## Background

Builders and farmers need quick heat in half-built houses, sheds and barns that have no fixed heating. We want a portable kerosene forced air heater: it draws in room air at the back and blows it out hot at the front. One person fills it, carries it to the spot, plugs it into a site lead and leaves it to run.

## Goals

- Give at least 20 kW of heat.
- Run an eight-hour shift at full output on one filling from a full 18.9 L (5 US gallon) can with a 25 mm spout.
- Hold a room temperature that the user sets with a gloved hand.
- Stop within 10 seconds if the flame goes out, and stay off until reset by hand. Stop if the air is blocked. Fuel flow must end when the power fails.
- Keep the fuel tank below 38 °C, kerosene's flash point, in a room at 20 °C.

## Constraints

- Volume: 60,000 a year.
- Works cost: US$95 at most.
- Size: at most 900 mm long, 330 mm wide and 480 mm high without its cord, to fit a van shelf.
- Mass: at most 13 kg empty.
- It is carried full, by one hand. Whatever carries it must bear 1.5 times the full weight.
- Supply: 120 V, 60 Hz, from an earthed extension lead with a NEMA 5-15 outlet; at most 250 W.
- A probe 12 mm thick and 80 mm long must not reach the fan from outside.
- An upright wall or board in front must not be able to touch the hot outlet.
- The air is dusty, and site fuel carries some dirt. The heater stands out of the rain.

**Design reasoning**

## What a shift at 20 kW asks for

I aim at 22 kW, for some margin. That is 79 MJ/h, or 2.16 L/h at 36.6 MJ/L, so eight hours burn 17.3 L. The fuel needs about 7 g/s of air.

The fuel in a full can weighs 15.1 kg. I work to 12.2 kg empty and 424 mm high, inside the limits. The finished heater comes to 13.9 kg, so the carrying load is 29 kg × 9.81 = 285 N, or 427 N at 1.5 times. I size the handle for 540 N.

The other hard case is heat: a glowing chamber sits just above the fuel.

## Choices that set the layout

| Choice | Taken | Alternative | Why it loses |
|---|---|---|---|
| Tank | flat, under the tube | behind the 654 mm tube, in the 246 mm left of the 900 | 18.9 L fits there, but the tank stands in front of the air inlet and hangs 15 kg of fuel at one end |
| Spray | low-pressure air lifts and breaks up the fuel | fuel pumped at 7 bar | 2.16 L/h then needs a hole of about 0.17 mm, which site dirt blocks; mine is 0.8 mm |
| Air for the spray | pump on the fan motor's rear shaft | separate compressor | a second motor adds mass, cost and watts |
| Heat protection | sleeve round the chamber | bare chamber in a wider shell | the same radiation still lands on the shell |
| Outer shells | coated mild steel | stainless | dearer sheet; the cost aim decides, and the sleeve makes paint possible |

The tank's top is 116 mm up and the shell starts 37 mm above it. The filler sits at the rear, where 31 mm of its 40 mm bore is clear of the tube, so a 25 mm spout goes straight in.

## Lifting kerosene with air

Four carbon vanes turn in a 56 mm ring whose bore lies 2.9 mm off centre. They sweep 2 × 2.9 × 12.9 × (π × 56 − 12) = 12.3 cm³ a turn, or 42 L/min at 3,400 rpm. Rotor and ring come within 28 − 25 − 2.9 = 0.1 mm. The vanes are bought carbon-graphite and run dry.

A 6 mm ball holds 26 kPa: 0.37 N on its 4.24 mm contact circle. Foam cleans the air going in and felt the air going out. How long they last in site dust, and whether the strainer keeps dirt out of the 0.8 mm jet, is to be tested.

The nozzle's axis is 139 mm above the tank's top, so fuel stops when the motor stops. With the tank nearly empty, the lift is 236 mm × 800 kg/m³ × 9.81 = 1.9 kPa.

## Keeping the glow off paint and fuel

I estimate the chamber tube at 680 °C. At that heat its 0.128 m² can radiate up to 6 kW. Two like half sleeves of 0.5 mm stainless surround all but its rear 38 mm, with air on both sides: about 10 mm inside and 15 mm outside. They weigh 0.54 kg. The rear saddle is welded to them and the front one slides in pockets, because the chamber grows about 0.9 mm more than the sleeve between the saddles.

## Fan, handle and guards

The fan is one aluminium stamping. A slot frees each blade for its 28° pitch, and ends in a 6 mm radius because a sharp notch there would concentrate the stress. I estimate 135 MPa at the root against a yield of 193. That leaves out fatigue from starts and vibration, which must be worked out and proved by a long run.

The handle's grip spans 131 mm. 540 N × 131 ÷ 4 over a section modulus of about 390 mm³ is 45 MPa, against about 100 for glass-filled nylon. Curved plates spread the pull of its two screws inside the thin shell.

The rear guard's slots are 7.4 to 8.0 mm wide. At the rear, the probe passes only through the 76 × 44 mm window for the pressure gauge, and the fan lies over 200 mm further in. A wire hoop reaches 55 mm ahead of the outlet.

## Pieces, materials and processes

At 60,000 a year, press tools and moulds pay for themselves.

| Pieces | Material | Process | What it asks of the shape |
|---|---|---|---|
| Tank halves | DC01, 0.8 mm | draw, trim, seam weld, powder coat | large radii, flat flange for the weld wheels |
| Shells | DC01, 0.8 mm | press, pierce, coat | open half rounds, no undercut |
| Cradles, covers, board carrier | DC01, 0.8 to 1.5 mm | progressive die | holes clear of bends |
| Chamber tube and ends, saddles, sleeve | stainless 430, 0.5 to 1.5 mm | roll or press, spot weld | rims and flanges to weld on |
| Burner head, pump cover | A380 | die cast | draft, even walls |
| Pump ring; rotor | sintered steel; bakelite | sinter and grind; press and mill | no undercut along the press |
| Nozzle body and stem | brass C360 | turn | round shapes; the body keeps its bar's hexagon |
| Nozzle adaptor | PPS-GF40 | mould, tap | straight side cores |
| Handle, filter cover; fan guard | PA6-GF30; PP-GF30 | mould | thin walls, draft |
| Fuel cap; knob | PA6; ABS V0 | mould | cored undersides |
| Front hoop | spring steel, 4 mm | bend, zinc plate | one bend radius for the legs |

Bought parts include the motor, ignitor, spark plug, photocell, 80 °C cut-out, gauges, switch, cord, hoses and fasteners.

## Order of assembly

1. Weld neck, cradles and carrier to the tank top; seam weld the bottom; leak test and coat.
2. Fit fuel gauge, pickup, cap, board, ignitor and cord.
3. Screw the lower shell to the cradles.
4. Weld the saddles to the open chamber tube, then its ends, then the sleeve. Add burner head and nozzle, and lay the chamber in.
5. Build the pump on the motor, setting its ring on a 0.1 mm feeler gauge. Add fan and support, and lay the motor in.
6. Connect hoses and wires. Fit the rear guard, upper shell, side covers, knob and front hoop.

## Check against the brief

| Target | Verdict |
|---|---|
| 20 kW | to be tested; aimed at 22 |
| Eight hours | missed: the strainer's slot reaches 16 mm above the tank floor and can leave about 2.6 L, so (18.9 − 2.6) ÷ 2.16 = 7.5 h; a flatter, lower strainer that still goes through the pickup's hole must leave at most 18.9 − 17.3 = 1.6 L, and an eight-hour run must prove it, as 2.16 L/h is still an aim |
| One 18.9 L can, 25 mm spout | missed on a refill: a can on top of the 2.6 L left makes 21.5 L, hence the deeper tank below; met for an empty tank, but barely: about 19.1 L to the brim on level ground; 31 mm clear |
| Set temperature, gloved hand | to be tested; the knob is 44 mm across |
| Stop on flame loss or blocked air | to be tested: photocell and cut-out are there; the board's relay and logic are still to be designed |
| Fuel stops without power | met: nozzle above the fuel |
| Tank below 38 °C | to be tested; estimated at 21 to 26 °C; the test must include a power cut at full heat, when no fan cools the chamber |
| Works cost | not shown: every piece, with the cage and deeper tank, must be costed against the US$95; one motor, paired parts and stainless sheet only round the flame serve it |
| 900 × 330 × 480 mm | met: 812 × 297 × 432 |
| 13 kg empty | missed: 13.9 kg; the tank, shells and covers (over 7 kg of 0.8 mm sheet) must be thin enough to save 0.9 kg and whatever the cage and deeper tank add, and still pass the carrying test |
| 1.5 times the full weight | handle met by the sum above; shell flanges, clip nuts and welds to be tested |
| 250 W | to be tested: motor, ignitor and board supply are rated at 168 W together, but the motor draws more if its 150 W is output, so it must be ordered to draw at most 250 − 20 = 230 W, as the board supply's 3 W is output too and takes up to 5 W; the cord's earthed NEMA 5-15 plug suits the site lead |
| Probe | met: it ends over 100 mm short of the fan |
| Upright wall or board | met, but barely for a low or narrow board: a wall over 430 mm high stops 55 mm away, a board under 330 mm, or one 100 mm wide and under 410 mm, passes below the hoop and stops on the tank's rim, 3 mm away, where it can catch fire; the hoop must become a cage that stops low and narrow boards too, and as no cage within 900 mm keeps wood safe from the blast, the heater must be marked with the clear distance it needs in front, tested on wood |

Weak spots:

- The sleeve costs mass that I would rather spend than scorch the paint or heat the fuel.
- A full can leaves 0.3 L of air, about half of it trapped above the neck's lower end, so about 10 °C of warming can bring fuel up to the cap's vent; a deeper tank, at some cost in mass, must take a full can on top of what the strainer leaves and let it warm.
- The pump's gap depends on the feeler gauge; whether it stays open with the play in shaft and drive and the heat of a run must be worked out.
- The cut-out resets itself when it cools, so a blocked heater can relight. It must cut the motor but not the board, which must stay off until reset by hand if the cut-out opens during a run, and only wait for it in the heat after a normal stop.
- The tank has no drain, and the strainer is hard to reach under the lower shell; the deeper tank needs a drain plug, and the new strainer a way out for cleaning.
- The shells' lip at the outlet may reach 110 °C; the cage must keep hands off it.

## Fire and burns to rule out first

None of these changes is in the model below yet. The cage, clearance mark, deeper tank, the cut-out's new wiring and the board's relay and logic hold up release, as do the costing, the open sums and the open tests; so do the strainer and sheet, unless the buyer accepts 7.5 hours and the extra mass.

design.py (build123d, millimetres) builds the pieces and their assembly, and ends with product, the parts list, where each made piece names the folder of its shop programs. Its other words: bodies: what moves as one, the first standing still; joins: how the copies of a body hold; joints: a tree, each at 0 in the pose drawn; holds_by: the pair that keeps a setting, or hand, or load; stops: copies that meet at the end of a range; followers: pushed along until they touch; springs: their two ends; cables: drawn only; order: each copy with the way it comes from, and how far; show: about six seconds of the product at work; comes_out: pulls right out; in_place: wound, tied or threaded where it sits; yearly: how many are made in a year; spec: the ratings, loads, sizes and flows of such a product. Part 1 of 3:

FILE: design.py
from functools import cache
from math import cos, degrees, radians, sin, sqrt, tan

from build123d import *

# The outlet points to -x, the controls face -y.

# Fuel tank
TANK_T = 0.8
TANK_L, TANK_W, TANK_CORNER, TANK_EDGE, TANK_ROOT = 710, 250, 35, 15, 4
RIM_L, RIM_W, RIM_CORNER, RIM_LIP, RIM_R = 760, 297, 60, 4, 2.4
SEAM_Z, DECK = 58, 116  # heights of the seam and of the tank's top
NOSE_X, NOSE_SLOPE = -283, 9
EMBOSS, EMBOSS_SLOPE = 2.4, 30
CHANNEL_END, CHANNEL_W = -85, 80
GUTTER_X, GUTTER_L, GUTTER_W = 250, 202, 24
RIM_HOLE_X, RIM_HOLE = 368, 5
FOOT_D, FEET = 44, [(x, y) for x in (-225, -10, 205) for y in (-80, 80)]
FILLER_X, FILLER_THREAD, FILLER_PITCH, NECK_D = 290, 48, 3, 47.7  # M48 x 3, 6H on 6g
NECK_H, NECK_BORE, NECK_WAIST, NECK_RELIEF, NECK_SEAT, NECK_SPIGOT = 16, 40, 44, 4, 42, 2
CAP_D, CAP_H, CAP_GAP, CAP_WALL, CAP_LOBES, CAP_VENT = 78, 16, 4, 2.2, 8, 1.5
GASKET_T, GASKET_SET = 2, 1.6  # free and squeezed
LEVEL_AT, LEVEL_HOLE, LEVEL_STEM = (296, 74), 36, 30
PICKUP_X, PICKUP_D, PICKUP_FLANGE, PICKUP_WINGS, PICKUP_TURN = -36, 12, (27, 2.5), (44, 3, 15), 90
PICKUP_LUG, PICKUP_RAMP, PICKUP_HEEL = (19, 7, 3), (3.4, 0.6), 2.4  # lugs: across, wide, high; ramps: long, high
PICKUP_GASKET, PICKUP_SET, PICKUP_TAIL = (26, 22, 3), 2.5, 21  # the narrow gasket presses with about 80 N
DIP_L, DIP_TOP = 80, -8

# Shells
AXIS, SHELL_R, SHELL_T = 255, 102, 0.8
SHELL_FRONT, SHELL_REAR, CONE_L, OUTLET_R = -377, 277, 22, 95
SHELL_BEND, FLANGE_Y, FLANGE_LIP, EAR_Y = 2, 119.5, 8, 116.5
SADDLE_X, SUPPORT_X, SCREW_Y = (-275, -119), (102, 165), 111
SHELL_SCREWS = [(x, y) for x in SADDLE_X + SUPPORT_X for y in (-SCREW_Y, SCREW_Y)]
PLATE_T, HANGER_T, CARRIER_T, CLIP_T = 1, 1.5, 1.5, 0.5  # brackets, saddles and motor support, board carrier, clip nuts
POCKET_EDGE, POCKET_RAMP = 14, 8  # pockets in the lower flange for saddles and motor support
CLEAR, PILOT = 5, 3.2  # holes for the ST4.2 tapping screws
GROMMET_X, GROMMET_HOLE = (-44, 200), 38
WIRE_D, WIRE_R, WIRE_Y, WIRE_Z = 4, 6, 104.5, 7
HOOP_KNEE, HOOP_LEAN, HOOP_L, HOOP_PIVOT, HOOP_KINK = -337, 61, 192, -260, -304
HANDLE_X, HANDLE_ARCH, HANDLE_SCREWS, HANDLE_SEAT = (-66, 133), (-28, 103), (-46, 118), 3.5
HANDLE_H, HANDLE_GRIP, HANDLE_WALL, HANDLE_LEAN, HANDLE_W = 44, 15, 3, 1.5, (35, 27, 43)  # wide at the front, the waist and the rear
HANDLE_HEEL, HANDLE_SPINE = 14, 2.2
BACKING, BACKING_T = (40, 80), 2  # plates under the handle
GUARD_X, GUARD_R, GUARD_H, GUARD_WALL = 261, 100.9, 18, 2.2
SLAT_PITCH, SLAT_W, SLAT_H, GUARD_RIBS = 10, 2.6, 5.5, (-40, 40)
WINDOW_Y, WINDOW = -37, (76, 44)
LUG_W, LUG_L = {90: 5, 210: 8, 330: 8}, 9  # by angle; the narrow top lug lets the guard in one way only

# Cradles, side covers and controls
BAY = (-69, 233)
COVER_Y, COVER_T, COVER_KNEE, COVER_BEND, COVER_R, COVER_SLOPE = 123, 0.8, 80, 50, 8, 35
COVER_INSET, COVER_SCREW_Z = 10, (12, 68)  # heights in the bay are from the tank's top
CRADLE_T, TAB_ANGLE, TAB_W, TAB_HOLE = 1.2, 45, 18, 10
CRADLE_FEET = (65, 79, 103)  # ends of the welded feet
KNOB_AT, KNOB_D, KNOB_H, KNOB_WALL, KNOB_SWING = (26, 30), 44, 15, 2, 145
STOP_R, STOP_PIN, STOP_RIB = 15, (4, 6), 1.6  # the knob's own stop, 5 degrees short of the potentiometer's
LAMP_AT, LAMP_D = (26, 68), 8
SWITCH_AT, SWITCH_HOLE = (207, 31), (13.1, 19.4)  # 12.9 x 19.2 once coated
CORD_AT, CORD_D, BUSH_HOLE, PLUG_X = (-62, 19), 8.5, 15, 347
SENSOR_AT, SENSOR_D = (-34, 18), 6
BOARD_AT, BOARD_L, BOARD_W, BOARD_T, STANDOFF = (4, 4), 140, 72, 1.6, 8
BOARD_HOLES = [(x, y) for x in (5, 70, 135) for y in (5, 67)]
SOCKETS = {"mains": (130, 46), "motor": (129, 24), "ignitor": (110, 12), "photocell": (53, 8), "sensor": (40, 8), "knob": (29.5, 26), "lamp": (35, 65)}
SUPPLY_AT, INLET_PITCH = (75.5, 45.5), 7.62
CARRIER_Y, IGNITOR_X, IGNITOR_PITCH, STUD_Z, BOND_X, EARTH_X = -87, 56, 74, 28, 118, 138
BOND_TAB, BOND_SHELL_X = (180, 50), 150  # earth tabs on the covers and the lower shell
POT_D, POT_FLAT, POT_L, POT_BUSH, POT_KEY = 6, 1.5, 15, (7, 5), (7.8, 2.8)  # 16 mm panel potentiometer: 6 mm D shaft, M7 x 0.75 bush, key pin

# Combustion chamber and burner
CHAMBER_R, CHAMBER_T, CHAMBER_L, BACK_X = 75, 0.6, 272, -80
END_T, END_RIM, END_R, THROAT_D = 1, 12, 3, 56
AIR_HOLES, AIR_HOLE_R, AIR_HOLE_D = (-15, 15, 45, 75, 165, 195, 225, 255), 59, 18  # with the swirl vanes they pass 10.5 g/s, 1.5 times what the fuel needs
BAFFLE_R, BAFFLE_H, BAFFLE_PORTS, PORT_R, PORT_D = 42, 16, 12, 57, 24
SADDLE_W, SADDLE_BEND = 24, 3
SHIELD_X, SHIELD_R, SHIELD_T, SHIELD_BEND, SHIELD_EDGE = (-345, -106), 86, 0.5, 2, 98  # the fan's air passes on both sides of the heat shield
HEAD_D, HEAD_T, HEAD_H, HEAD_SCREW_R, SWIRL_VANES, SWIRL = 96, 3, 16, 40, 6, 50
ADAPTOR_D, ADAPTOR_LUG, ADAPTOR_LUG_T, ADAPTOR_RAMP, ADAPTOR_TURN, ADAPTOR_L = 21, (27, 6), 4, 0.5, 40, 39
ADAPTOR_RING, ADAPTOR_SET, ADAPTOR_STOP = 2, 1.6, 3.6  # the O-ring that springs the twist lock (it seals nothing), free and squeezed; the stop pegs
AIR_BARB, FUEL_BARB, BARB_D, BARB_BORE, BARB_END = 16, 32, 5.6, 3, 28
PLUG_SEAT, PLUG_SCREW, PLUG_PILOT, PLUG_BODY = 16, 31, (3.4, 4.3), (22, 8)
SPARK_GAP, SPARK_Y, SPARK_Z = 3.5, 8, -30  # 22 degrees off the axis, in a spray of 30 a side
NOZZLE_AF, NOZZLE_THREAD, NOZZLE_PITCH = 15.875, 14.29, 1.058  # 5/8 inch hexagon and 9/16-24 UNEF, as on oil nozzles
NOZZLE_HEX, NOZZLE_TIP, NOZZLE_BACK, NOZZLE_BORE, NOZZLE_FLOOR, ORIFICE = -6, -10, 8, 10, -5, 2.2
STEM_D, STEM_BORE, STEM_TIP, STEM_STEP, STEM_END, JET = 4, 2.5, -8.5, 11.5, 27, 0.8
STEM_FIT, STEM_COLLAR, STEM_FLOOR, STEM_PORTS, STEM_PORT_R, STEM_PORT_D, STEM_SKEW = 10.03, 3, -1.5, 3, 3.4, 1.5, 30
WASHER_T, SEAL_SPRING, SEAL_GROOVE = 0.8, (0.7, 6.4, 9), (7.4, 2.3)  # spring: wire, outside, fitted length
BRACKET_R = 60  # of the screws that hold the two brackets on the back plate
EYE_ANGLE, EYE_TILT, EYE_PITCH, EYE_D, EYE_HOLE = -60, 40, 36, 11, 10
EYE_FOOT, EYE_KNEE, EYE_LEG, EYE_TUBE = (48, 12), (68.5, 8), (21, 18), (5, 9)
LIMIT_ANGLE, LIMIT_H = 120, 30  # the back plate heats the bracket, the fan's air cools it
HOSE_D, HOSE_BORE = 9, 5

# Motor, fan and air pump
PUMP_X, MOTOR_D, MOTOR_L, MOTOR_FOOT, MOTOR_STUDS = 183, 95, 100, 51, (114, 153)
SHAFT_D, SHAFT_FLAT, SHAFT_L, DRIVE_D, DRIVE_FLAT = 12.7, 1, 35, 8, 1
SUPPORT_FLOOR, SUPPORT_KNEE, SUPPORT_EDGE = 25, 96, 12
FAN_R, FAN_T, FAN_BLADES, FAN_PITCH = 92, 1.5, 6, 28
FAN_ROOT, FAN_RELIEF, FAN_SPOKE = 44, 6, (34, 13)  # where a blade's bend begins, the radius of its relief, and the spoke's width at the axis and the tip
HUB_D, HUB_L, HUB_BORE, HUB_SPIGOT, HUB_NOTCH, HUB_LIP = 25, 13, 12.75, 17, 2, (20, 1)
RING_D, RING_W, RING_BORE, RING_OFFSET, RING_BOLT_R, RING_SINK = 86, 13, 56, 2.9, 37, (7.6, 4.5)
ROTOR_D, ROTOR_W, SLOT_W, SLOT_ROOT, INSERT_AF, INSERT_L, INSERT_SEAT = 50, 12.9, 3.2, 11.2, 13, 11.5, 0.8
INSERT_PLAY, DRIVE_PLAY = 0.05, 0.02  # together less than the 0.1 gap between rotor and ring
VANE_L, VANE_T, VANE_ANGLES = 13.5, 3, (45, 135, 225, 315)
CASE_L, CASE_W, CASE_H, CASE_FLOOR, CASE_WALL, FILTER_WALL = 128, 96, 16, 4, 3, 2.5
EAR_D, EAR_PAD, EARS = 11, 8, [(-47, -42), (-47, 42), (42.5, -45), (47, 42)]  # one ear is offset, so that the covers meet one way only
KIDNEY_X, KIDNEY = 25, (28, 6)
FELT_RIBS, FELT_RIB = [(-27, y) for y in (-16, 16)], (34, 1.6)
CASE_GASKET, CASE_SET, SCREW_HEAD, LINT_T, FELT_T, FOAM_T = 3, 2.4, 3.1, 6, 3, 12
GAUGE_AT, ELBOW_AT, RELIEF_AT, BOSS_D, BOSS_H, RELIEF_H = (-50, 0), (-24, -32), (-17, 0), 16, 26, 52
PIPE_D, PIPE_PITCH, PIPE_DRILL, PIPE_IN = 9.728, 0.907, 8.7, 8
BALL_D, SEAT_D, SEAT_Z, RELIEF_BORE, RELIEF_TAP = 6, 4, 16, 8.5, (27, 41)
RELIEF_SPRING, RELIEF_PRELOAD = (0.4, 6, 12), 3.5  # 0.37 N on the ball is 26 kPa
ADJUSTER_D, ADJUSTER_PITCH, ADJUSTER_L, ADJUSTER_NOSE, ADJUSTER_HEAD, ADJUSTER_VENT = 10, 1.5, 13, 8, (14, 5), 3
ADJUSTER_IN, ADJUSTER_NOTCH = 1.5, (1.6, 3)  # the head seats after one turn, at 37 kPa; the notch vents past a lifted ball
FRICTION_RING, FRICTION_GROOVE, FRICTION_BORE = (7, 2), 2.6, 10.4  # the O-ring that keeps the setting

# Sizes that follow from those above
TOP_H, BOTTOM_H = DECK - SEAM_Z, SEAM_Z - EMBOSS
UPPER_FLANGE, LOWER_FLANGE = CLIP_T + SHELL_T, HANGER_T + SHELL_T  # outer faces, from the axis
POCKETS = [(xs[0] - POCKET_EDGE, xs[-1] + POCKET_EDGE) for xs in (SADDLE_X[:1], SADDLE_X[1:], SUPPORT_X)]
BAY_L = BAY[1] - BAY[0]
COVER_SCREWS = [(x, z) for x in (BAY[0] + COVER_INSET, BAY[1] - COVER_INSET) for z in COVER_SCREW_Z]
CRADLE_SCREWS = [(x, a) for x in (BAY[0] - TAB_HOLE, BAY[1] + TAB_HOLE) for a in (-TAB_ANGLE, TAB_ANGLE)]
CAP_CEILING = NECK_H + GASKET_SET - CAP_GAP
SEAL_SEAT = STEM_STEP + 2 * WASHER_T + SEAL_SPRING[2]
BALL_Z = SEAT_Z - SEAT_D / 2 + BALL_D / sqrt(2)
SPRING_Z = BALL_Z + sqrt(BALL_D**2 - (RELIEF_SPRING[1] - 2 * RELIEF_SPRING[0]) ** 2) / 2
ADJUSTER_Z = SPRING_Z + RELIEF_SPRING[2]
ADJUSTER_SHANK = RELIEF_H + ADJUSTER_IN - ADJUSTER_Z
BALL_LIFT = ADJUSTER_Z - ADJUSTER_NOSE - sqrt(BALL_D**2 - ADJUSTER_VENT**2) / 2 - BALL_Z
X, Y, Z = Vector(1, 0, 0), Vector(0, 1, 0), Vector(0, 0, 1)
UP, DOWN = (Align.CENTER, Align.CENTER, Align.MIN), (Align.CENTER, Align.CENTER, Align.MAX)
CUT, KEEP = Mode.SUBTRACT, Mode.INTERSECT


def polar(r, angle):
    return r * cos(radians(angle)), r * sin(radians(angle))


def aft(x):
    """On the heater's axis, z toward the inlet and y up."""
    return Location(Plane((x, 0, AXIS), Y, X))


def fore(x):
    """On the heater's axis, z toward the outlet and y up."""
    return Location(Plane((x, 0, AXIS), -Y, -X))


def radial(x, angle, r=SHELL_R):
    """On a shell, at an angle from its crown, z outward."""
    return Rot(angle, 0, 0) * Pos(x, 0, r)


HEAD_SCREWS = [polar(HEAD_SCREW_R, a) for a in (90, 210, 330)]
PUMP_SCREWS = [polar(RING_BOLT_R, a) for a in range(0, 360, 60)]
RING_SCREWS = [(0, RING_BOLT_R), (0, -RING_BOLT_R)]
EYE = Rot(0, 0, EYE_ANGLE)
EYE_SCREWS = [(BRACKET_R, s * EYE_PITCH / 2) for s in (-1, 1)]
SIGHT = Pos(EYE_KNEE[0], 0, EYE_KNEE[1]) * Rot(0, EYE_TILT, 0) * Pos(-EYE_D, 0, PLATE_T / 2)
SIGHT_R = SIGHT.position.X - SIGHT.position.Z * tan(radians(EYE_TILT))
PICKUP_AT = Location((PICKUP_X, 0), 90)


def turned(*profile):
    """A round body from its (radius, z) corners."""
    with BuildPart() as p:
        with BuildSketch(Plane.XZ):
            Polygon(*profile, align=None)
        revolve(axis=Axis.Z)
    return p.part


def rod(d, z0, z1, bore=0):
    return turned((bore / 2, z0), (d / 2, z0), (d / 2, z1), (bore / 2, z1))


def drafted(outline, z0, z1, angle):
    """An outline at z0 that narrows toward z1."""
    with BuildPart() as p:
        with BuildSketch(Plane.XY.offset(z0)):
            add(outline)
        extrude(amount=z1 - z0)
        draft(p.faces() - p.faces().filter_by(Plane.XY), Plane((0, 0, z0), z_dir=(0, 0, z1 - z0)), angle)
    return p.part


def slot(length, width, corner=0):
    with BuildSketch() as s:
        RectangleRounded(length, width, corner) if corner else SlotOverall(length, width)
    return s.sketch


def rounded(*corners):
    """A polygon; a third number rounds that corner."""
    with BuildSketch() as s:
        Polygon(*[c[:2] for c in corners], align=None)
        for x, y, r in (c for c in corners if len(c) > 2):
            fillet(s.vertices().sort_by_distance((x, y, 0))[0], r)
    return s.sketch


def dee(d, flat):
    """The section of a shaft with a flat on top."""
    with BuildSketch() as s:
        Circle(d / 2)
        with Locations((0, d - flat)):
            Rectangle(d, d, mode=CUT)
    return s.sketch


def strip(t, r, *middle):
    """The section of bent sheet along its middle line."""
    with BuildLine() as line:
        FilletPolyline(*middle, radius=r + t / 2)
    with BuildSketch() as s:
        for side in (Side.LEFT, Side.RIGHT):
            add(Face(line.wire().offset_2d(t / 2, side=side)))
    return s.sketch


def tab(width, length, holes=(), d=PILOT):
    with BuildSketch() as s:
        add(rounded((-width / 2, 0), (width / 2, 0), (width / 2, length, 3), (-width / 2, length, 3)))
        if holes:
            with Locations(*holes):
                Circle(d / 2, mode=CUT)
    return s.sketch


def flange(leg, width, t=PLATE_T, angle=90):
    """A bend of radius t and its leg, on the edge y = 0 of a sheet that lies under z = 0; it folds up."""
    with BuildPart() as p:
        with BuildSketch(Plane.XZ):
            Rectangle(width, t, align=(Align.CENTER, Align.MAX))
        revolve(axis=Axis((0, 0, t), X), revolution_arc=angle)
        with BuildSketch(Plane(Pos(0, 0, t) * Rot(angle, 0, 0) * Pos(0, 0, -t))):
            add(leg)
        extrude(amount=-t)
    return p.part


def swept(d, radius, *points, bore=0):
    """A wire or hose through its corners."""
    with BuildPart() as p:
        with BuildLine() as path:
            FilletPolyline(*points, radius=radius)
        with BuildSketch(Plane(points[0], z_dir=Vector(points[1]) - Vector(points[0]))):
            Circle(d / 2)
            if bore:
                Circle(bore / 2, mode=CUT)
        sweep(path=path.wire())
    return p.part


def barb(root, end):
    """A hose tail for a 5 mm bore, along z."""
    r = BARB_D / 2
    return turned((0, root), (r, root), (r, end - 6), (r + 0.4, end - 5), (r - 0.4, end), (0, end))


def keyhole(d, lugs):
    """The opening of a twist lock, with its notches along x."""
    with BuildSketch() as s:
        Circle(d / 2 + 0.2)
        RectangleRounded(lugs[0] + 1, lugs[1] + 0.6, 0.8)
    return s.sketch


# ---- Fuel tank


@cache
def pan(top, inset):
    """What lies under a tank half's skin, or under its inside; the seam is at z = 0."""
    height = (TOP_H if top else BOTTOM_H) - inset
    skirt = 0 if top else 10
    grow = inset * tan(radians(EMBOSS_SLOPE / 2))
    with BuildPart() as p:
        with BuildSketch():
            RectangleRounded(TANK_L - 2 * inset, TANK_W - 2 * inset, TANK_CORNER - inset)
        extrude(amount=height)
        split(bisect_by=Plane((NOSE_X, 0, height), z_dir=(-sin(radians(NOSE_SLOPE)), 0, cos(radians(NOSE_SLOPE)))), keep=Keep.BOTTOM)
        fillet(p.edges().filter_by(lambda e: abs(e.center().X - NOSE_X) < 1 and e.center().Z > height - 1), 40 - inset)
        fillet([e for e in p.edges() if e.bounding_box().min.Z > height / 2 and (abs(e.center().Y) > 1 or abs(e.center().X) > TANK_L / 2 - 2)], TANK_EDGE - inset)
        with BuildSketch(Plane.XY.offset(TANK_T - inset)):
            RectangleRounded(RIM_L + skirt - 2 * inset, RIM_W + skirt - 2 * inset, RIM_CORNER - inset)
        extrude(amount=-20)
        root, rim = p.faces().filter_by(Plane.XY).sort_by(Axis.Z)[1].wires().sort_by(SortBy.LENGTH)
        fillet(root.edges(), TANK_ROOT + inset)
        fillet(rim.edges(), RIM_R - inset)
        if top:
            with Locations((CHANNEL_END - 150, 0)):
                add(drafted(slot(300 + 2 * grow, CHANNEL_W + 2 * grow, 12 + grow), height, height - EMBOSS, 90 - EMBOSS_SLOPE), mode=CUT)
            with Locations(Location((GUTTER_X, 0), 90)):
                add(drafted(slot(GUTTER_L + 2 * grow, GUTTER_W + 2 * grow), height, height - EMBOSS, 90 - EMBOSS_SLOPE), mode=CUT)
        else:
            r = FOOT_D / 2 - grow
            with Locations(*FEET):
                add(turned((0, height), (r, height), (r - EMBOSS / tan(radians(EMBOSS_SLOPE)), height + EMBOSS), (0, height + EMBOSS)))
    return p.part


def pickup_hole():
    """Two quarter notches; the pickup's heels turn from one end of them to the other."""
    r, heel = PICKUP_LUG[0] / 2 + 0.4, PICKUP_HEEL / 2
    with BuildSketch() as s:
        with PolarLocations(0, 2):
            Polygon((-heel - 0.4, -heel), (r + 1, -heel), (r + 1, r + 1), (-heel - 0.4, r + 1), align=None)
        Circle(r, mode=KEEP)
        Circle(PICKUP_D / 2 + 0.2)
        fillet(s.vertices(), 0.4)
    return s.sketch


def make_tank_top():
    with BuildPart() as p:
        add(pan(True, 0))
        add(pan(True, TANK_T), mode=CUT)
        split(bisect_by=Plane.XY.offset(TANK_T - RIM_LIP))
        with BuildSketch():
            for at, d in (((FILLER_X, 0), NECK_SEAT + 0.2), (LEVEL_AT, LEVEL_HOLE), ((RIM_HOLE_X, 0), RIM_HOLE)):
                with Locations(at):
                    Circle(d / 2)
            with Locations(PICKUP_AT):
                add(pickup_hole())
        extrude(amount=TOP_H, mode=CUT)
    return p.part


def make_tank_bottom():
    with BuildPart() as p:
        add(pan(False, 0))
        add(pan(False, TANK_T), mode=CUT)
        with BuildSketch():
            RectangleRounded(RIM_L - 2 * RIM_R, RIM_W - 2 * RIM_R, RIM_CORNER - RIM_R)
            with Locations((RIM_HOLE_X, 0)):
                Circle(RIM_HOLE / 2, mode=CUT)
        extrude(amount=SEAM_Z, mode=KEEP)
    return p.part


def make_filler_neck():
    r, waist, seat = NECK_D / 2, NECK_WAIST / 2, NECK_SEAT / 2
    return turned((NECK_BORE / 2, -NECK_SPIGOT), (seat, -NECK_SPIGOT), (seat, 0), (waist, 0), (waist, NECK_RELIEF),
                  (r, NECK_RELIEF), (r, NECK_H - 1), (r - 1, NECK_H), (NECK_BORE / 2, NECK_H))


def cap_lobes(inset=0):
    with BuildSketch() as s:
        Circle(CAP_D / 2 - inset)
        with PolarLocations(CAP_D / 2 + 0.5, CAP_LOBES, 180 / CAP_LOBES):
            Circle(7.5 + inset, mode=CUT)
        fillet(s.vertices(), 3.5 - inset)
    return s.sketch

def make_fuel_cap(threaded=True):
    r = FILLER_THREAD / 2
    with BuildPart() as p:
        add(drafted(cap_lobes(), 0, CAP_H, 2))
        fillet(p.edges().group_by(Axis.Z)[-1], 1.5)
        add(turned((12, CAP_H), (21, CAP_H), (20, CAP_H + 1), (13, CAP_H + 1)))
        add(drafted(cap_lobes(CAP_WALL), 0, CAP_CEILING, 2), mode=CUT)
        add(turned((r - 1.75, 0), (r + 2.2, 0), (r + 2.35, CAP_CEILING), (r - 1.9, CAP_CEILING)))
        if threaded:  # the thread is cut after moulding
            add(rod(FILLER_THREAD, 0, CAP_CEILING), mode=CUT)
            add(rod(FILLER_THREAD + 0.4, CAP_CEILING - NECK_RELIEF, CAP_CEILING), mode=CUT)
        add(rod(CAP_VENT, CAP_CEILING, CAP_H), mode=CUT)
    return p.part


def make_cap_gasket():
    return rod(FILLER_THREAD + 0.4, 0, GASKET_T, NECK_BORE - 2)


def pickup_passage():
    """The bore of one tail."""
    return turned((0, 0), (BARB_BORE / 2 - 0.25, 0), (BARB_BORE / 2, PICKUP_TAIL), (0, PICKUP_TAIL))


def make_pickup_head():
    # The lugs' ramps squeeze the gasket as the wings are turned; their heels stand in the tank's notches and stop the turn.
    (across, thick), (length, width, high), (run, rise), (span, fin, tall) = PICKUP_FLANGE, PICKUP_LUG, PICKUP_RAMP, PICKUP_WINGS
    r, step, heel, top = PICKUP_D / 2, PICKUP_GASKET[1] / 2, PICKUP_HEEL / 2, PICKUP_SET + thick
    with BuildPart() as p:
        for turn in (0, 180):
            with BuildSketch(Plane.YZ.rotated((0, 0, turn))), Locations((0, -TANK_T)):
                Polygon((-width, -rise), (-width, 0.2 - high), (0, -high), (heel, 0.1 - high), (heel, top), (-heel, top), (-heel, 0), (run - width, 0), align=None)
            extrude(amount=length / 2)
        Cylinder(length / 2, 20, mode=KEEP)
        add(turned((0, -5), (r - 2, -4.8), (r, -1.5), (r, 1.1), (step, 1.3), (step, PICKUP_SET - 0.05), (16, PICKUP_SET + 0.1), (16, top), (0, top + 0.4)))
        with BuildSketch():
            RegularPolygon(across / 2, 6, major_radius=False)
        extrude(amount=20, both=True, mode=KEEP)
        with BuildSketch(Plane.XZ):
            add(rounded((0, 3), (span / 2, 3, 2), (span / 2, tall, 4), (HOSE_D - 1, tall, 2), (HOSE_D - 3, 6.5), (0, 6.5)))
            mirror(about=Plane.YZ)
        extrude(amount=fin / 2, both=True)
        with Locations(Rot(0, 0, 0), Rot(180, 0, 0)):
            add(barb(0, PICKUP_TAIL))
            add(pickup_passage(), mode=CUT)
    return p.part


def make_pickup_gasket():
    outer, inner, thick = PICKUP_GASKET
    return rod(outer, 0, thick, inner)


# ---- Shells, guards and handle


@cache
def arch(upper, inset):
    """What lies under a shell's skin, or under its inside; it runs past both ends."""
    r, cone = SHELL_R - inset, (SHELL_R - OUTLET_R) / CONE_L
    level, width = (UPPER_FLANGE, FLANGE_Y) if upper else (SHELL_T - CLIP_T, FLANGE_Y + 10)  # flange lies on flange
    x0, x1 = SHELL_FRONT - 10, SHELL_REAR + 10
    pockets = [corner for a, b in POCKETS if not upper for corner in ((a - POCKET_RAMP, level, 8), (a, LOWER_FLANGE, 8), (b, LOWER_FLANGE, 8), (b + POCKET_RAMP, level, 8))]
    with BuildPart() as p:
        with BuildSketch(Plane.XY.rotated((-90, 0, 0))):
            add(rounded((x0, 0), (x1, 0), (x1, r), (SHELL_FRONT + CONE_L, r, 6 - inset), (x0, r - (CONE_L + 10) * cone)))
        revolve(axis=Axis.X)
        split(bisect_by=Plane.XY.offset(level - inset - 20))
        with BuildSketch(Plane.XZ), Locations((0, -inset)):
            add(rounded((x0, level), *pockets, (x1, level), (x1, level - 20), (x0, level - 20)))
        extrude(amount=width - inset, both=True)
        level_edges = [e for e in p.edges() if -1 < e.center().Z < 3 and x0 + 1 < e.center().X < x1 - 1 and abs((e % 0.5).X) > 0.5]
        fillet([e for e in level_edges if abs(e.center().Y) < SHELL_R + 1], SHELL_BEND + inset)
        fillet([e for e in level_edges if abs(e.center().Y) > SHELL_R + 1], SHELL_BEND - inset)
    return p.part


def shell_holes(upper):
    """Each hole of a shell: its place with z outward, its length and width, and the radius of its corners."""
    holes = [(Pos(x, y, 1), CLEAR, CLEAR, CLEAR / 2) for x, y in SHELL_SCREWS]
    lug = GUARD_X + LUG_L / 2
    if upper:
        holes += [(radial(lug, 0), LUG_L + 0.6, LUG_W[90] + 0.6, 0.6)]
        holes += [(radial(x, 0), CLEAR, CLEAR, CLEAR / 2) for x in HANDLE_SCREWS]
        for turn in (-90, 90):
            side = Pos(0, 0, WIRE_Z) * radial(0, turn)
            holes += [(Pos(HOOP_PIVOT - 1.2, 0, -0.2) * side, 8, WIRE_D + 0.5, 2), (Pos(HOOP_KINK, 0, 0.2) * side, 23, WIRE_D + 0.5, 1)]
    else:
        holes += [(Pos(0, 0, 47.6) * radial(lug, turn, 90), LUG_L + 0.6, 14.4, 0.6) for turn in (-90, 90)]
        holes += [(radial(x, a), CLEAR, CLEAR, CLEAR / 2) for x, a in CRADLE_SCREWS]
        holes += [(radial(x, 0), GROMMET_HOLE, GROMMET_HOLE, GROMMET_HOLE / 2) for x in GROMMET_X]
    return holes


def shell(upper):
    edge, bare = FLANGE_Y + 1 if upper else EAR_Y, SHELL_R + 3
    mitre, cone = edge - bare, SHELL_FRONT + CONE_L
    with BuildPart() as p:
        add(arch(upper, 0))
        add(arch(upper, SHELL_T), mode=CUT)
        with BuildSketch(Plane.XY.offset(UPPER_FLANGE - FLANGE_LIP)):
            Polygon((SHELL_FRONT, 0), (SHELL_REAR, 0), (SHELL_REAR, bare), (SHELL_REAR - mitre, edge), (cone + mitre, edge), (cone, bare), (SHELL_FRONT, OUTLET_R + 3), align=None)
            mirror(about=Plane.XZ)
        extrude(amount=2 * SHELL_R, mode=KEEP)
        for at, length, width, r in shell_holes(upper):
            with BuildSketch(Plane(at)):
                Circle(r) if length == width else RectangleRounded(length, width, r)
            extrude(amount=8, both=True, mode=CUT)
    return p.part


def make_upper_shell():
    return shell(True)


def make_lower_shell():
    return shell(False)


def hoop_leg(side):
    """The corners of one leg of the front guard, from its pivot up to the hoop."""
    y, (back, rise) = side * WIRE_Y, polar(HOOP_L - WIRE_Y, HOOP_LEAN)
    plan = [(HOOP_PIVOT, y - side * 16), (HOOP_PIVOT, y), (HOOP_KINK + 12, y), (HOOP_KINK, y - side * 3.5), (HOOP_KINK - 12, y), (HOOP_KNEE, y)]
    return [Vector(*at, WIRE_Z) for at in plan] + [Vector(HOOP_KNEE - back, y, WIRE_Z + rise)]


def make_front_guard():
    near, far, (back, rise) = hoop_leg(-1), hoop_leg(1), polar(HOOP_L, HOOP_LEAN)
    with BuildPart() as p:
        with BuildLine() as path:
            FilletPolyline(*near, radius=WIRE_R)
            ThreePointArc(near[-1], (HOOP_KNEE - back, 0, WIRE_Z + rise), far[-1])
            FilletPolyline(*far[::-1], radius=WIRE_R)
        with BuildSketch(Plane(near[0], z_dir=-Y)):
            Circle(WIRE_D / 2)
        sweep(path=path.wire())
    return p.part


@cache
def handle_body(inset):
    """The handle's skin, or its inside, before the arch is cut; the shell's crown is at z = 0."""
    front, rear, top = HANDLE_X[0] + inset, HANDLE_X[1] - inset, HANDLE_H - inset
    nose, waist, heel = (w / 2 - inset for w in HANDLE_W)
    with BuildSketch() as plan:
        with BuildLine():
            for side in (-1, 1):
                ThreePointArc((front, side * nose), (20, side * waist), (rear, side * heel))
            Line((front, -nose), (front, nose))
            Line((rear, -heel), (rear, heel))
        make_face()
        fillet(plan.vertices(), 10 - inset)
    with BuildPart() as p:
        add(drafted(plan.sketch, -4, top + 1, 1.5))
        with BuildSketch(Plane.XZ):
            with BuildLine():
                flat = Line((HANDLE_X[1] - HANDLE_HEEL, top), (50, top))
                fall = JernArc(flat @ 1, (-1, 0), 270 - inset, 28)
                slope = JernArc(flat @ 0, (1, 0), 1.5 * HANDLE_HEEL - inset, -70)
                Polyline(fall @ 1, ((fall @ 1).X, -4), ((slope @ 1).X, -4), slope @ 1)
            make_face()
        extrude(amount=30, both=True, mode=KEEP)
        fillet([e for e in p.edges() if e.bounding_box().min.Z > 5 and (abs(e.center().Y) > 1 or not front + 5 < e.center().X < rear - 5)], 6 - inset)
    return p.part


def handle_cells():
    """The hollows between the walls, ribs and bosses."""
    (front, rear), rib = HANDLE_ARCH, 1
    pitch = (rear - front - 2 * HANDLE_LEAN + rib) / 4
    starts = [front + HANDLE_LEAN + k * pitch for k in range(4)]
    with BuildPart() as p:
        add(handle_body(HANDLE_WALL))
        with BuildSketch(Plane.XZ.offset(-30)):
            for x0, x1 in [(HANDLE_X[0], front - 1.6), *[(x, x + pitch - rib) for x in starts], (rear + 1.6, HANDLE_X[1])]:
                Polygon((x0, -4), (x1, -4), (x1 - 0.45, HANDLE_H), (x0 + 0.45, HANDLE_H), align=None)
        extrude(amount=60, mode=KEEP)
        with BuildSketch(Plane.YZ.offset(front)):  # the spine along the grip
            Polygon((-0.6, 5), (0.6, 5), (HANDLE_SPINE / 2, HANDLE_H), (-HANDLE_SPINE / 2, HANDLE_H), align=None)
        extrude(amount=rear - front, mode=CUT)
        with Locations(*[(x, 0) for x in HANDLE_SCREWS]):
            add(turned((0, -4), (6.2, -4), (7.3, HANDLE_H), (0, HANDLE_H)), mode=CUT)
    return p.part


def handle_arch():
    """The opening for the fingers."""
    (front, rear), top = HANDLE_ARCH, HANDLE_H - HANDLE_GRIP
    return rounded((front, -6), (rear, -6), (rear - HANDLE_LEAN, top, 12), (35, top, 200), (front + HANDLE_LEAN, top - 9, 8))


def handle_wells():
    with BuildPart() as p:
        with Locations(*[(x, 0) for x in HANDLE_SCREWS]):
            add(turned((0, -1), (CLEAR / 2, -1), (CLEAR / 2, HANDLE_SEAT), (4.4, HANDLE_SEAT), (5.2, HANDLE_H + 1), (0, HANDLE_H + 1)))
    return p.part


def make_handle():
    with BuildPart() as p:
        add(handle_body(0))
        add(handle_cells(), mode=CUT)
        with BuildSketch(Plane.XZ):
            add(handle_arch())
        extrude(amount=30, both=True, mode=CUT)
        with Locations(Location((30, 0, -SHELL_R), (0, 90, 0))):
            Cylinder(SHELL_R, 300, mode=CUT)
        add(handle_wells(), mode=CUT)
    return p.part


def crown(inset):
    """What lies under the inside of the upper shell, or a little further in."""
    return Rot(0, 90, 0) * rod(2 * (SHELL_R - SHELL_T - inset), -BACKING[0], BACKING[0])


def make_backing_plate():  # it spreads the handle's pull over the shell
    with BuildPart() as p:
        add(crown(0))
        add(crown(BACKING_T), mode=CUT)
        with BuildSketch():
            RectangleRounded(*BACKING, 6)
            Circle(4.5 / 2, mode=CUT)
        extrude(amount=SHELL_R, mode=KEEP)
    return p.part


def make_fan_guard():
    root, taper = GUARD_H - SLAT_H, GUARD_H * tan(radians(1))
    with BuildPart() as p:
        for plane, places in ((Plane.YZ, [k * SLAT_PITCH for k in range(-9, 10)]), (Plane.XZ, GUARD_RIBS)):
            with BuildSketch(plane):
                with Locations(*[(u, root + SLAT_H / 2) for u in places]):
                    Trapezoid(SLAT_W, SLAT_H, 87)
            extrude(amount=GUARD_R, both=True)
        add(rod(2 * GUARD_R - GUARD_WALL, 0, GUARD_H), mode=KEEP)
        with Locations((WINDOW_Y, 0)):
            add(drafted(slot(WINDOW[0] + 2 * SLAT_W, WINDOW[1] + 2 * SLAT_W), root, GUARD_H, 3))
            add(drafted(slot(WINDOW[0] + 0.4, WINDOW[1] + 0.4), GUARD_H, root, 3), mode=CUT)
        inner = GUARD_R - GUARD_WALL
        add(turned((inner, 0), (GUARD_R, 0), (GUARD_R - taper, GUARD_H - 0.6), (GUARD_R - taper - 0.6, GUARD_H), (inner - taper + 0.1, GUARD_H), (inner - taper, root)))
        for angle, width in LUG_W.items():
            with Locations(Rot(0, 0, angle) * Pos(GUARD_R + 1, 0)):
                add(drafted(rounded((-2.4, -width / 2), (2.4, -width / 2, 1), (2.4, width / 2, 1), (-2.4, width / 2)), 0, LUG_L, 1))
    return p.part


# ---- Cradles, side covers and controls


def cradle(holes=()):
    """The web's outer face is z = 0, the tank's top is y = 0."""
    side, centre, bend = COVER_Y - COVER_T - 2 * CRADLE_T, AXIS - DECK, 2 * CRADLE_T
    knee, (rise, run), (middle, inner, outer) = COVER_KNEE - 0.5, polar(40, COVER_BEND), CRADLE_FEET
    screws = [(z - sum(COVER_SCREW_Z) / 2, COVER_INSET - bend) for z in COVER_SCREW_Z]
    tabs = [Pos(0, centre) * Rot(0, 0, a) * Pos(0, -SHELL_R - bend) for a in (-TAB_ANGLE, TAB_ANGLE)]
    with BuildPart() as p:
        with BuildSketch() as web:
            add(rounded((0, bend), (middle, bend), (middle, 8, 3), (inner, 8, 3), (inner, bend), (outer, bend), (outer, 5.5, 1.5), (outer + 3.5, 5.5, 1.5), (outer + 3.5, 0.3, 1),
                        (side, 0.3, 1), (side, knee, 3), (side - run, knee + rise), (0, knee + rise)))
            mirror(about=Plane.YZ)
            with Locations((0, centre)):
                Circle(SHELL_R + 0.2, mode=CUT)
            fillet(web.vertices().group_by(Axis.Y)[-1], 1)
            for at in tabs:
                with Locations(at):
                    add(rounded((-TAB_W / 2 - 2, 5), (-TAB_W / 2 - 2, -2, 0.8), (-TAB_W / 2, -2, 0.8), (-TAB_W / 2, 0), (TAB_W / 2, 0), (TAB_W / 2, -2, 0.8), (TAB_W / 2 + 2, -2, 0.8), (TAB_W / 2 + 2, 5)), mode=CUT)
            for at, d in holes:
                with Locations(at):
                    Circle(d / 2, mode=CUT)
        extrude(amount=-CRADLE_T)
        with Locations(*tabs):
            add(flange(tab(TAB_W, 17, [(0, TAB_HOLE - CRADLE_T)], CLEAR), TAB_W, CRADLE_T))
        with Locations(*[Plane((s * side, sum(COVER_SCREW_Z) / 2, -CRADLE_T), s * Y, -Z) for s in (-1, 1)]):
            add(flange(tab(70, 14, screws), 70, CRADLE_T))
        for x0, x1 in ((-outer, -inner), (-middle, middle), (inner, outer)):
            with Locations(Plane(((x0 + x1) / 2, bend, -CRADLE_T), X, -Z)):
                add(flange(tab(x1 - x0, 13), x1 - x0, CRADLE_T))
    return p.part


def make_front_cradle():
    return cradle()


def make_rear_cradle():
    return cradle([(CORD_AT, BUSH_HOLE), (SENSOR_AT, SENSOR_D)])


def side_cover(controls):
    """The outer face is z = 0, the tank's top is y = 0."""
    rise, run = polar(COVER_SLOPE, COVER_BEND)
    with BuildPart() as p:
        with BuildSketch(Plane.YZ.offset(BAY[0])):
            add(strip(COVER_T, COVER_R, (0.5, -COVER_T / 2), (COVER_KNEE, -COVER_T / 2), (COVER_KNEE + rise, -COVER_T / 2 - run)))
        extrude(amount=BAY_L)
        fillet(p.edges().filter_by(lambda e: abs(e.length - COVER_T) < 0.01), 2)
        with BuildSketch():
            with Locations(*COVER_SCREWS):
                Circle(CLEAR / 2)
            if controls:
                with Locations(KNOB_AT):
                    Circle(POT_BUSH[0] / 2 + 0.2)
                    with Locations((POT_KEY[0], 0)):
                        Circle(POT_KEY[1] / 2 + 0.2)
                with Locations(LAMP_AT):
                    Circle(LAMP_D / 2 + 0.1)
                with Locations(SWITCH_AT):
                    RectangleRounded(*SWITCH_HOLE, 0.3)
        extrude(amount=-COVER_T, mode=CUT)
    return p.part


def make_control_cover():
    return side_cover(True)


def make_plain_cover():
    return side_cover(False)


BOARD_POSTS = [(BOARD_AT[0] + x, BOARD_AT[1] + y) for x, y in BOARD_HOLES]
STUDS = [(x, STUD_Z) for x in (IGNITOR_X - IGNITOR_PITCH / 2, IGNITOR_X + IGNITOR_PITCH / 2, BOND_X, EARTH_X)]


def make_board_carrier():
    length, middle, bend = BOARD_L + 2 * BOARD_AT[0], BOARD_AT[0] + BOARD_L / 2, 2 * CARRIER_T
    with BuildPart() as p:
        with BuildSketch():
            with Locations((middle, bend)):
                add(tab(length, BOARD_AT[1] + BOARD_W))
            with Locations(*BOARD_POSTS):
                Circle(4.2 / 2, mode=CUT)
            with Locations(*STUDS):
                Circle(4 / 2, mode=CUT)
        extrude(amount=CARRIER_T)
        with Locations(Plane((middle, bend, 0), X, -Z)):
            add(flange(tab(length, 18), length, CARRIER_T))
    return p.part


def make_main_board():
    with BuildPart() as p:
        with BuildSketch():
            RectangleRounded(BOARD_L, BOARD_W, 2, align=Align.MIN)
            with Locations(*BOARD_HOLES):
                Circle(3.2 / 2, mode=CUT)
        extrude(amount=BOARD_T)
    return p.part


def stop_rib():
    """The outline of the rib whose ends meet the stop pin."""
    half = 180 - KNOB_SWING - degrees((STOP_PIN[0] + STOP_RIB - 0.15) / 2 / STOP_R)
    with BuildSketch() as s:
        with BuildLine(mode=Mode.PRIVATE):
            arc = CenterArc((0, 0), STOP_R, -90 - half, 2 * half)
        SlotArc(arc, STOP_RIB)
    return s.sketch


def make_knob():
    r, ceiling = KNOB_D / 2, KNOB_H - KNOB_WALL
    with BuildPart() as p:
        add(turned((0, 0), (r, 0), (r - 2.5, KNOB_H), (0, KNOB_H)))
        fillet(p.edges().group_by(Axis.Z)[-1], 1.5)
        add(turned((0, 0), (r - KNOB_WALL, 0), (r - KNOB_WALL - 2.2, ceiling), (4.21, ceiling), (4.13, 4), (0, 4)), mode=CUT)
        add(drafted(dee(POT_D + 0.05, POT_FLAT), 4, ceiling, 0.4), mode=CUT)  # grips a 6 mm D shaft
        add(drafted(slot(12, 1.4), 4, ceiling - 1, 1), mode=CUT)  # the slit lets the boss spring
        add(drafted(stop_rib(), ceiling, 0.5, 0.6))
        with BuildSketch(Plane.XY.offset(KNOB_H)):
            with Locations((0, -r / 2 + 1)):
                SlotOverall(14, 1.5, rotation=90)  # pointer
        extrude(amount=-0.5, mode=CUT)
    return p.part


# ---- Combustion chamber and burner


def make_chamber_tube():
    return rod(2 * CHAMBER_R, -CHAMBER_L, 0, 2 * (CHAMBER_R - CHAMBER_T))


@cache
def dish(domed, inset):
    """What lies over a chamber end's skin, or over its inside; the flat's inner face is z = 0."""
    r, floor = CHAMBER_R - CHAMBER_T - inset, inset - END_T
    with BuildPart() as p:
        with BuildSketch(Plane.XZ):
            shift = inset * 0.3
            dome = [(0, floor + BAFFLE_H), (BAFFLE_R - 26 + shift, floor + BAFFLE_H, 20 + inset), (BAFFLE_R - 2 + shift, floor, 8 - inset)] if domed else [(0, floor)]
            add(rounded(*dome, (r, floor, END_R + END_T - inset), (r, 30), (0, 30)))
        revolve(axis=Axis.Z)
    return p.part


BACK_HOLES = [((0, 0), THROAT_D), (polar(SIGHT_R, EYE_ANGLE), EYE_HOLE), *[(polar(AIR_HOLE_R, a), AIR_HOLE_D) for a in AIR_HOLES],
              *[(at, PILOT) for at in (*HEAD_SCREWS, polar(BRACKET_R, LIMIT_ANGLE))], *[(tuple((EYE * Pos(at)).position)[:2], PILOT) for at in EYE_SCREWS]]
BAFFLE_HOLES = [(polar(PORT_R, 360 * k / BAFFLE_PORTS), PORT_D) for k in range(BAFFLE_PORTS)]


def chamber_end(domed, holes):
    with BuildPart() as p:
        add(dish(domed, 0))
        add(dish(domed, END_T), mode=CUT)
        add(rod(2 * CHAMBER_R, END_RIM, 30, 2 * PORT_R), mode=CUT)
        for at, d in holes:
            with Locations(at):
                Cylinder(d / 2, 4, mode=CUT)
    return p.part


def make_back_plate():
    return chamber_end(False, BACK_HOLES)


def make_baffle():
    return chamber_end(True, BAFFLE_HOLES)


@cache
def trough(inset):
    """What lies over the saddle's underside, or over its top."""
    with BuildPart() as p:
        with BuildSketch(Plane.YZ) as s:
            Circle(CHAMBER_R + HANGER_T - inset)
            with Locations((0, inset - HANGER_T)):
                Rectangle(2 * EAR_Y + 20, CHAMBER_R + 10, align=(Align.CENTER, Align.MIN))
            fillet(s.vertices().filter_by(lambda v: 1 < abs(v.X) < CHAMBER_R + 2 and v.Y < 1), SADDLE_BEND + inset)
        extrude(amount=SADDLE_W, both=True)
    return p.part

def make_chamber_saddle():
    with BuildPart() as p:
        add(trough(0))
        add(trough(HANGER_T), mode=CUT)
        with BuildSketch():
            RectangleRounded(SADDLE_W, 2 * EAR_Y, 3)
            with Locations((0, -SCREW_Y), (0, SCREW_Y)):
                Circle(CLEAR / 2, mode=CUT)
        extrude(amount=SHELL_R, both=True, mode=KEEP)
    return p.part


@cache
def sleeve(inset):
    """What lies under a heat shield's skin, or under its inside; it runs past both ends."""
    x0, x1, deep = SHIELD_X[0] - 20, SHIELD_X[1] + 20, SHIELD_T + HANGER_T / 2
    pockets = [corner for a, b in POCKETS[: len(SADDLE_X)] for corner in ((a - POCKET_RAMP, SHIELD_T, 8), (a, deep, 8), (b, deep, 8), (b + POCKET_RAMP, SHIELD_T, 8))]
    with BuildPart() as p:
        with BuildSketch(Plane.YZ.offset(x0)):
            Circle(SHIELD_R - inset)
        extrude(amount=x1 - x0)
        split(bisect_by=Plane.XY.offset(-10))
        with BuildSketch(Plane.XZ), Locations((0, -inset)):
            add(rounded((x0, SHIELD_T), *pockets, (x1, SHIELD_T), (x1, -20), (x0, -20)))
        extrude(amount=SHIELD_EDGE + 10, both=True)
        fillet([e for e in p.edges() if e.center().Z > -1 and x0 < e.center().X < x1 and SHIELD_R - 1 < abs(e.center().Y) < SHIELD_R + 1], SHIELD_BEND + inset)
    return p.part


def make_heat_shield():
    # One half of the sleeve that keeps the chamber's glow off the shells; the pockets in its flanges take the saddles' ears.
    with BuildPart() as p:
        add(sleeve(0))
        add(sleeve(SHIELD_T), mode=CUT)
        with BuildSketch(), Locations((sum(SHIELD_X) / 2, 0)):
            RectangleRounded(SHIELD_X[1] - SHIELD_X[0], 2 * SHIELD_EDGE, 2)
        extrude(amount=SHIELD_R, mode=KEEP)
    return p.part


def make_burner_head():
    # The disc lies on z = 0; its vanes and bosses stand on the back plate.
    reach, side = (size / 2 for size in ADAPTOR_LUG)
    with BuildPart() as p:
        add(turned((0, 0), (HEAD_D / 2 - 0.2, 0), (HEAD_D / 2, HEAD_T), (0, HEAD_T)))
        for k in range(SWIRL_VANES):
            with Locations(Rot(0, 0, 30 + 360 * k / SWIRL_VANES) * Pos(HEAD_SCREW_R, 0) * Rot(0, 0, SWIRL) * Pos(-8, 0)):
                add(drafted(slot(26, 3.2), 0, -HEAD_H, 2))
        with Locations(*HEAD_SCREWS):
            add(turned((0, 0), (5.6, 0), (5, -HEAD_H), (0, -HEAD_H)))
            add(turned((0, HEAD_T), (CLEAR / 2 - 0.25, HEAD_T), (CLEAR / 2 + 0.55, -HEAD_H), (0, -HEAD_H)), mode=CUT)
        for turn in (0, 180):  # each lug of the adaptor climbs a ramp and meets a peg
            with BuildSketch(Plane.YZ.rotated((0, 0, turn)).offset(ADAPTOR_D / 2 + 0.5)):
                Polygon((-side, 0), (-side, -ADAPTOR_RAMP), (1, -ADAPTOR_RAMP), (side + 1, 0), align=None)
            extrude(amount=3)
            with Locations(Rot(0, 0, turn) * Pos(reach - 1, -side - ADAPTOR_STOP / 2)):
                add(turned((0, 0), (ADAPTOR_STOP / 2, 0), (ADAPTOR_STOP / 2 - 0.1, -3), (0, -3)))
        with BuildSketch():
            add(keyhole(ADAPTOR_D, ADAPTOR_LUG), rotation=ADAPTOR_TURN)
            with Locations((0, PLUG_SEAT + PLUG_BODY[1] / 2)):
                RectangleRounded(PLUG_BODY[0] + 0.8, PLUG_BODY[1] + 0.8, 1)
        extrude(amount=HEAD_T, both=True, mode=CUT)
    return p.part


def adaptor_bore(thread):
    groove, depth = SEAL_GROOVE
    r, fuel = (NOZZLE_THREAD - NOZZLE_PITCH) / 2, STEM_D / 2 + 0.4
    return turned((0, 0), (thread / 2, 0), (thread / 2, NOZZLE_BACK + 2), (r, NOZZLE_BACK + 2), (r - 0.15, SEAL_SEAT), (groove / 2 + 0.4, SEAL_SEAT),
                  (groove / 2, SEAL_SEAT + 0.9), (groove / 2, SEAL_SEAT + depth), (fuel, SEAL_SEAT + depth), (fuel - 0.15, ADAPTOR_L - 3), (0, ADAPTOR_L - 3))


def adaptor_ports():
    """The passages through the two hose tails."""
    with BuildPart() as p:
        with Locations(*[Plane((0, 0, z), X, -Y) for z in (AIR_BARB, FUEL_BARB)]):
            add(turned((0, 0), (BARB_BORE / 2 - 0.3, 0), (BARB_BORE / 2, BARB_END), (0, BARB_END)))
    return p.part


def make_nozzle_adaptor(thread=NOZZLE_THREAD):
    r, collar = ADAPTOR_D / 2, ADAPTOR_LUG_T + HEAD_T + ADAPTOR_SET
    with BuildPart() as p:
        add(turned((0, 0), (r, 0), (r, collar), (r + 2.5, collar + 0.05), (r + 2.5, collar + 2.4), (r - 1, collar + 3), (r - 1, SEAL_SEAT + 1),
                   (5.5, SEAL_SEAT + 4), (5.5, ADAPTOR_L - 1.5), (4, ADAPTOR_L - 0.1), (0, ADAPTOR_L)))
        with BuildSketch():
            RectangleRounded(*ADAPTOR_LUG, 0.8)
        extrude(amount=ADAPTOR_LUG_T - ADAPTOR_RAMP)
        with Locations(*[Plane((0, 0, z), X, -Y) for z in (AIR_BARB, FUEL_BARB)]):
            add(barb(0, BARB_END))
        with Locations(Plane((0, 0, PLUG_SCREW), X, Y)):
            add(rod(9, 0, PLUG_SEAT))
            add(rod(*PLUG_PILOT, PLUG_SEAT), mode=CUT)
        add(adaptor_bore(thread), mode=CUT)
        add(adaptor_ports(), mode=CUT)
    return p.part


NOZZLE_CONE = [(4, NOZZLE_TIP), (7.5, NOZZLE_HEX - 1), (7.5, NOZZLE_HEX)]


def make_nozzle_body():
    r, point = NOZZLE_THREAD / 2, NOZZLE_BORE / 2 / tan(radians(59))
    with BuildPart() as p:
        with BuildSketch():
            RegularPolygon(NOZZLE_AF / 2, 6, major_radius=False)
        extrude(amount=NOZZLE_HEX)
        add(turned((0, NOZZLE_TIP), *NOZZLE_CONE, (0, NOZZLE_HEX)))
        add(turned((0, 0), (r - 0.7, 0), (r - 0.7, 2), (r, 2), (r, NOZZLE_BACK - 0.7), (r - 0.7, NOZZLE_BACK), (0, NOZZLE_BACK)))
        add(turned((0, NOZZLE_FLOOR - point), (NOZZLE_BORE / 2, NOZZLE_FLOOR), (NOZZLE_BORE / 2, NOZZLE_BACK), (0, NOZZLE_BACK)), mode=CUT)
        add(rod(ORIFICE, NOZZLE_TIP, 0), mode=CUT)
    return p.part


STEM_FRONT = [(0.8, STEM_TIP), (0.8, STEM_TIP + 2), (2.5, STEM_TIP + 4.5), (2.5, STEM_COLLAR), (NOZZLE_BORE / 2 - 0.2, STEM_COLLAR),
              (STEM_FIT / 2, STEM_COLLAR + 0.6), (STEM_FIT / 2, NOZZLE_BACK), (5.75, NOZZLE_BACK)]
STEM_REAR = [(5.75, NOZZLE_BACK + 1.5), (2.5, NOZZLE_BACK + 1.5), (2.5, STEM_STEP), (STEM_D / 2, STEM_STEP), (STEM_D / 2, STEM_END - 0.8), (STEM_D / 2 - 0.3, STEM_END)]
# The air passes the collar on the skew, so that it spins in the orifice and opens the spray into a cone.
SWIRL_PORTS = [Rot(0, 0, 360 * k / STEM_PORTS) * Pos(STEM_PORT_R, 0, STEM_COLLAR + 2) * Rot(STEM_SKEW, 0, 0) for k in range(STEM_PORTS)]


def make_nozzle_stem():
    with BuildPart() as p:
        add(turned((JET / 2, STEM_TIP), *STEM_FRONT, *STEM_REAR, (STEM_BORE / 2, STEM_END), (STEM_BORE / 2, STEM_FLOOR), (JET / 2, STEM_FLOOR - 0.3)))
        with Locations(*SWIRL_PORTS):
            add(rod(STEM_PORT_D, -3, 6), mode=CUT)
    return p.part


def make_spring(wire, outer, length):
    return rod(outer, 0, length, outer - 2 * wire)


def make_photocell_bracket():
    # The burner's axis is z.
    (across, deep), (wall, knee), (length, width), (run, rise) = EYE_FOOT, EYE_KNEE, EYE_LEG, polar(EYE_LEG[0], EYE_TILT)
    with BuildPart() as p:
        with BuildSketch(Plane.XZ):
            add(strip(PLATE_T, PLATE_T, (BRACKET_R, PLATE_T / 2), (wall, PLATE_T / 2), (wall, knee), (wall - run, knee + rise)))
        extrude(amount=width / 2, both=True)
        fillet(p.edges().filter_by(lambda e: abs(e.length - PLATE_T) < 0.01 and e.center().Z > knee + rise - 1), 3)
        with Locations(SIGHT):
            Cylinder(EYE_D / 2, 4, mode=CUT)
        with BuildSketch():
            with Locations((BRACKET_R, 0)):
                RectangleRounded(deep, across, 3)
            with Locations(*EYE_SCREWS):
                Circle(CLEAR / 2, mode=CUT)
        extrude(amount=PLATE_T)
    return p.part


def make_limit_bracket():
    # The foot lies under z = 0 with its screw at the origin.
    with BuildPart() as p:
        with BuildSketch():
            with Locations(Location((0, 9), 180)):
                add(tab(14, 16, [(0, 9)], CLEAR))
        extrude(amount=-PLATE_T)
        with Locations((0, 9)):
            add(flange(tab(14, LIMIT_H + 6, [(0, LIMIT_H - PLATE_T)], 4.5), 14))
    return p.part


# ---- Motor support, fan and air pump

SUPPORT_ARM = [Vector(SUPPORT_FLOOR, -MOTOR_FOOT - HANGER_T / 2), Vector(SUPPORT_KNEE, -HANGER_T / 2)]
ARM_WAY = (SUPPORT_ARM[1] - SUPPORT_ARM[0]).normalized()
ARM_MIDDLE = SUPPORT_ARM[0] + ARM_WAY * 42
CAPACITOR = Location(Plane((SUPPORT_X[0], ARM_MIDDLE.X, ARM_MIDDLE.Y), X, (0, ARM_WAY.Y, -ARM_WAY.X))) * Pos(0, 0, HANGER_T / 2)
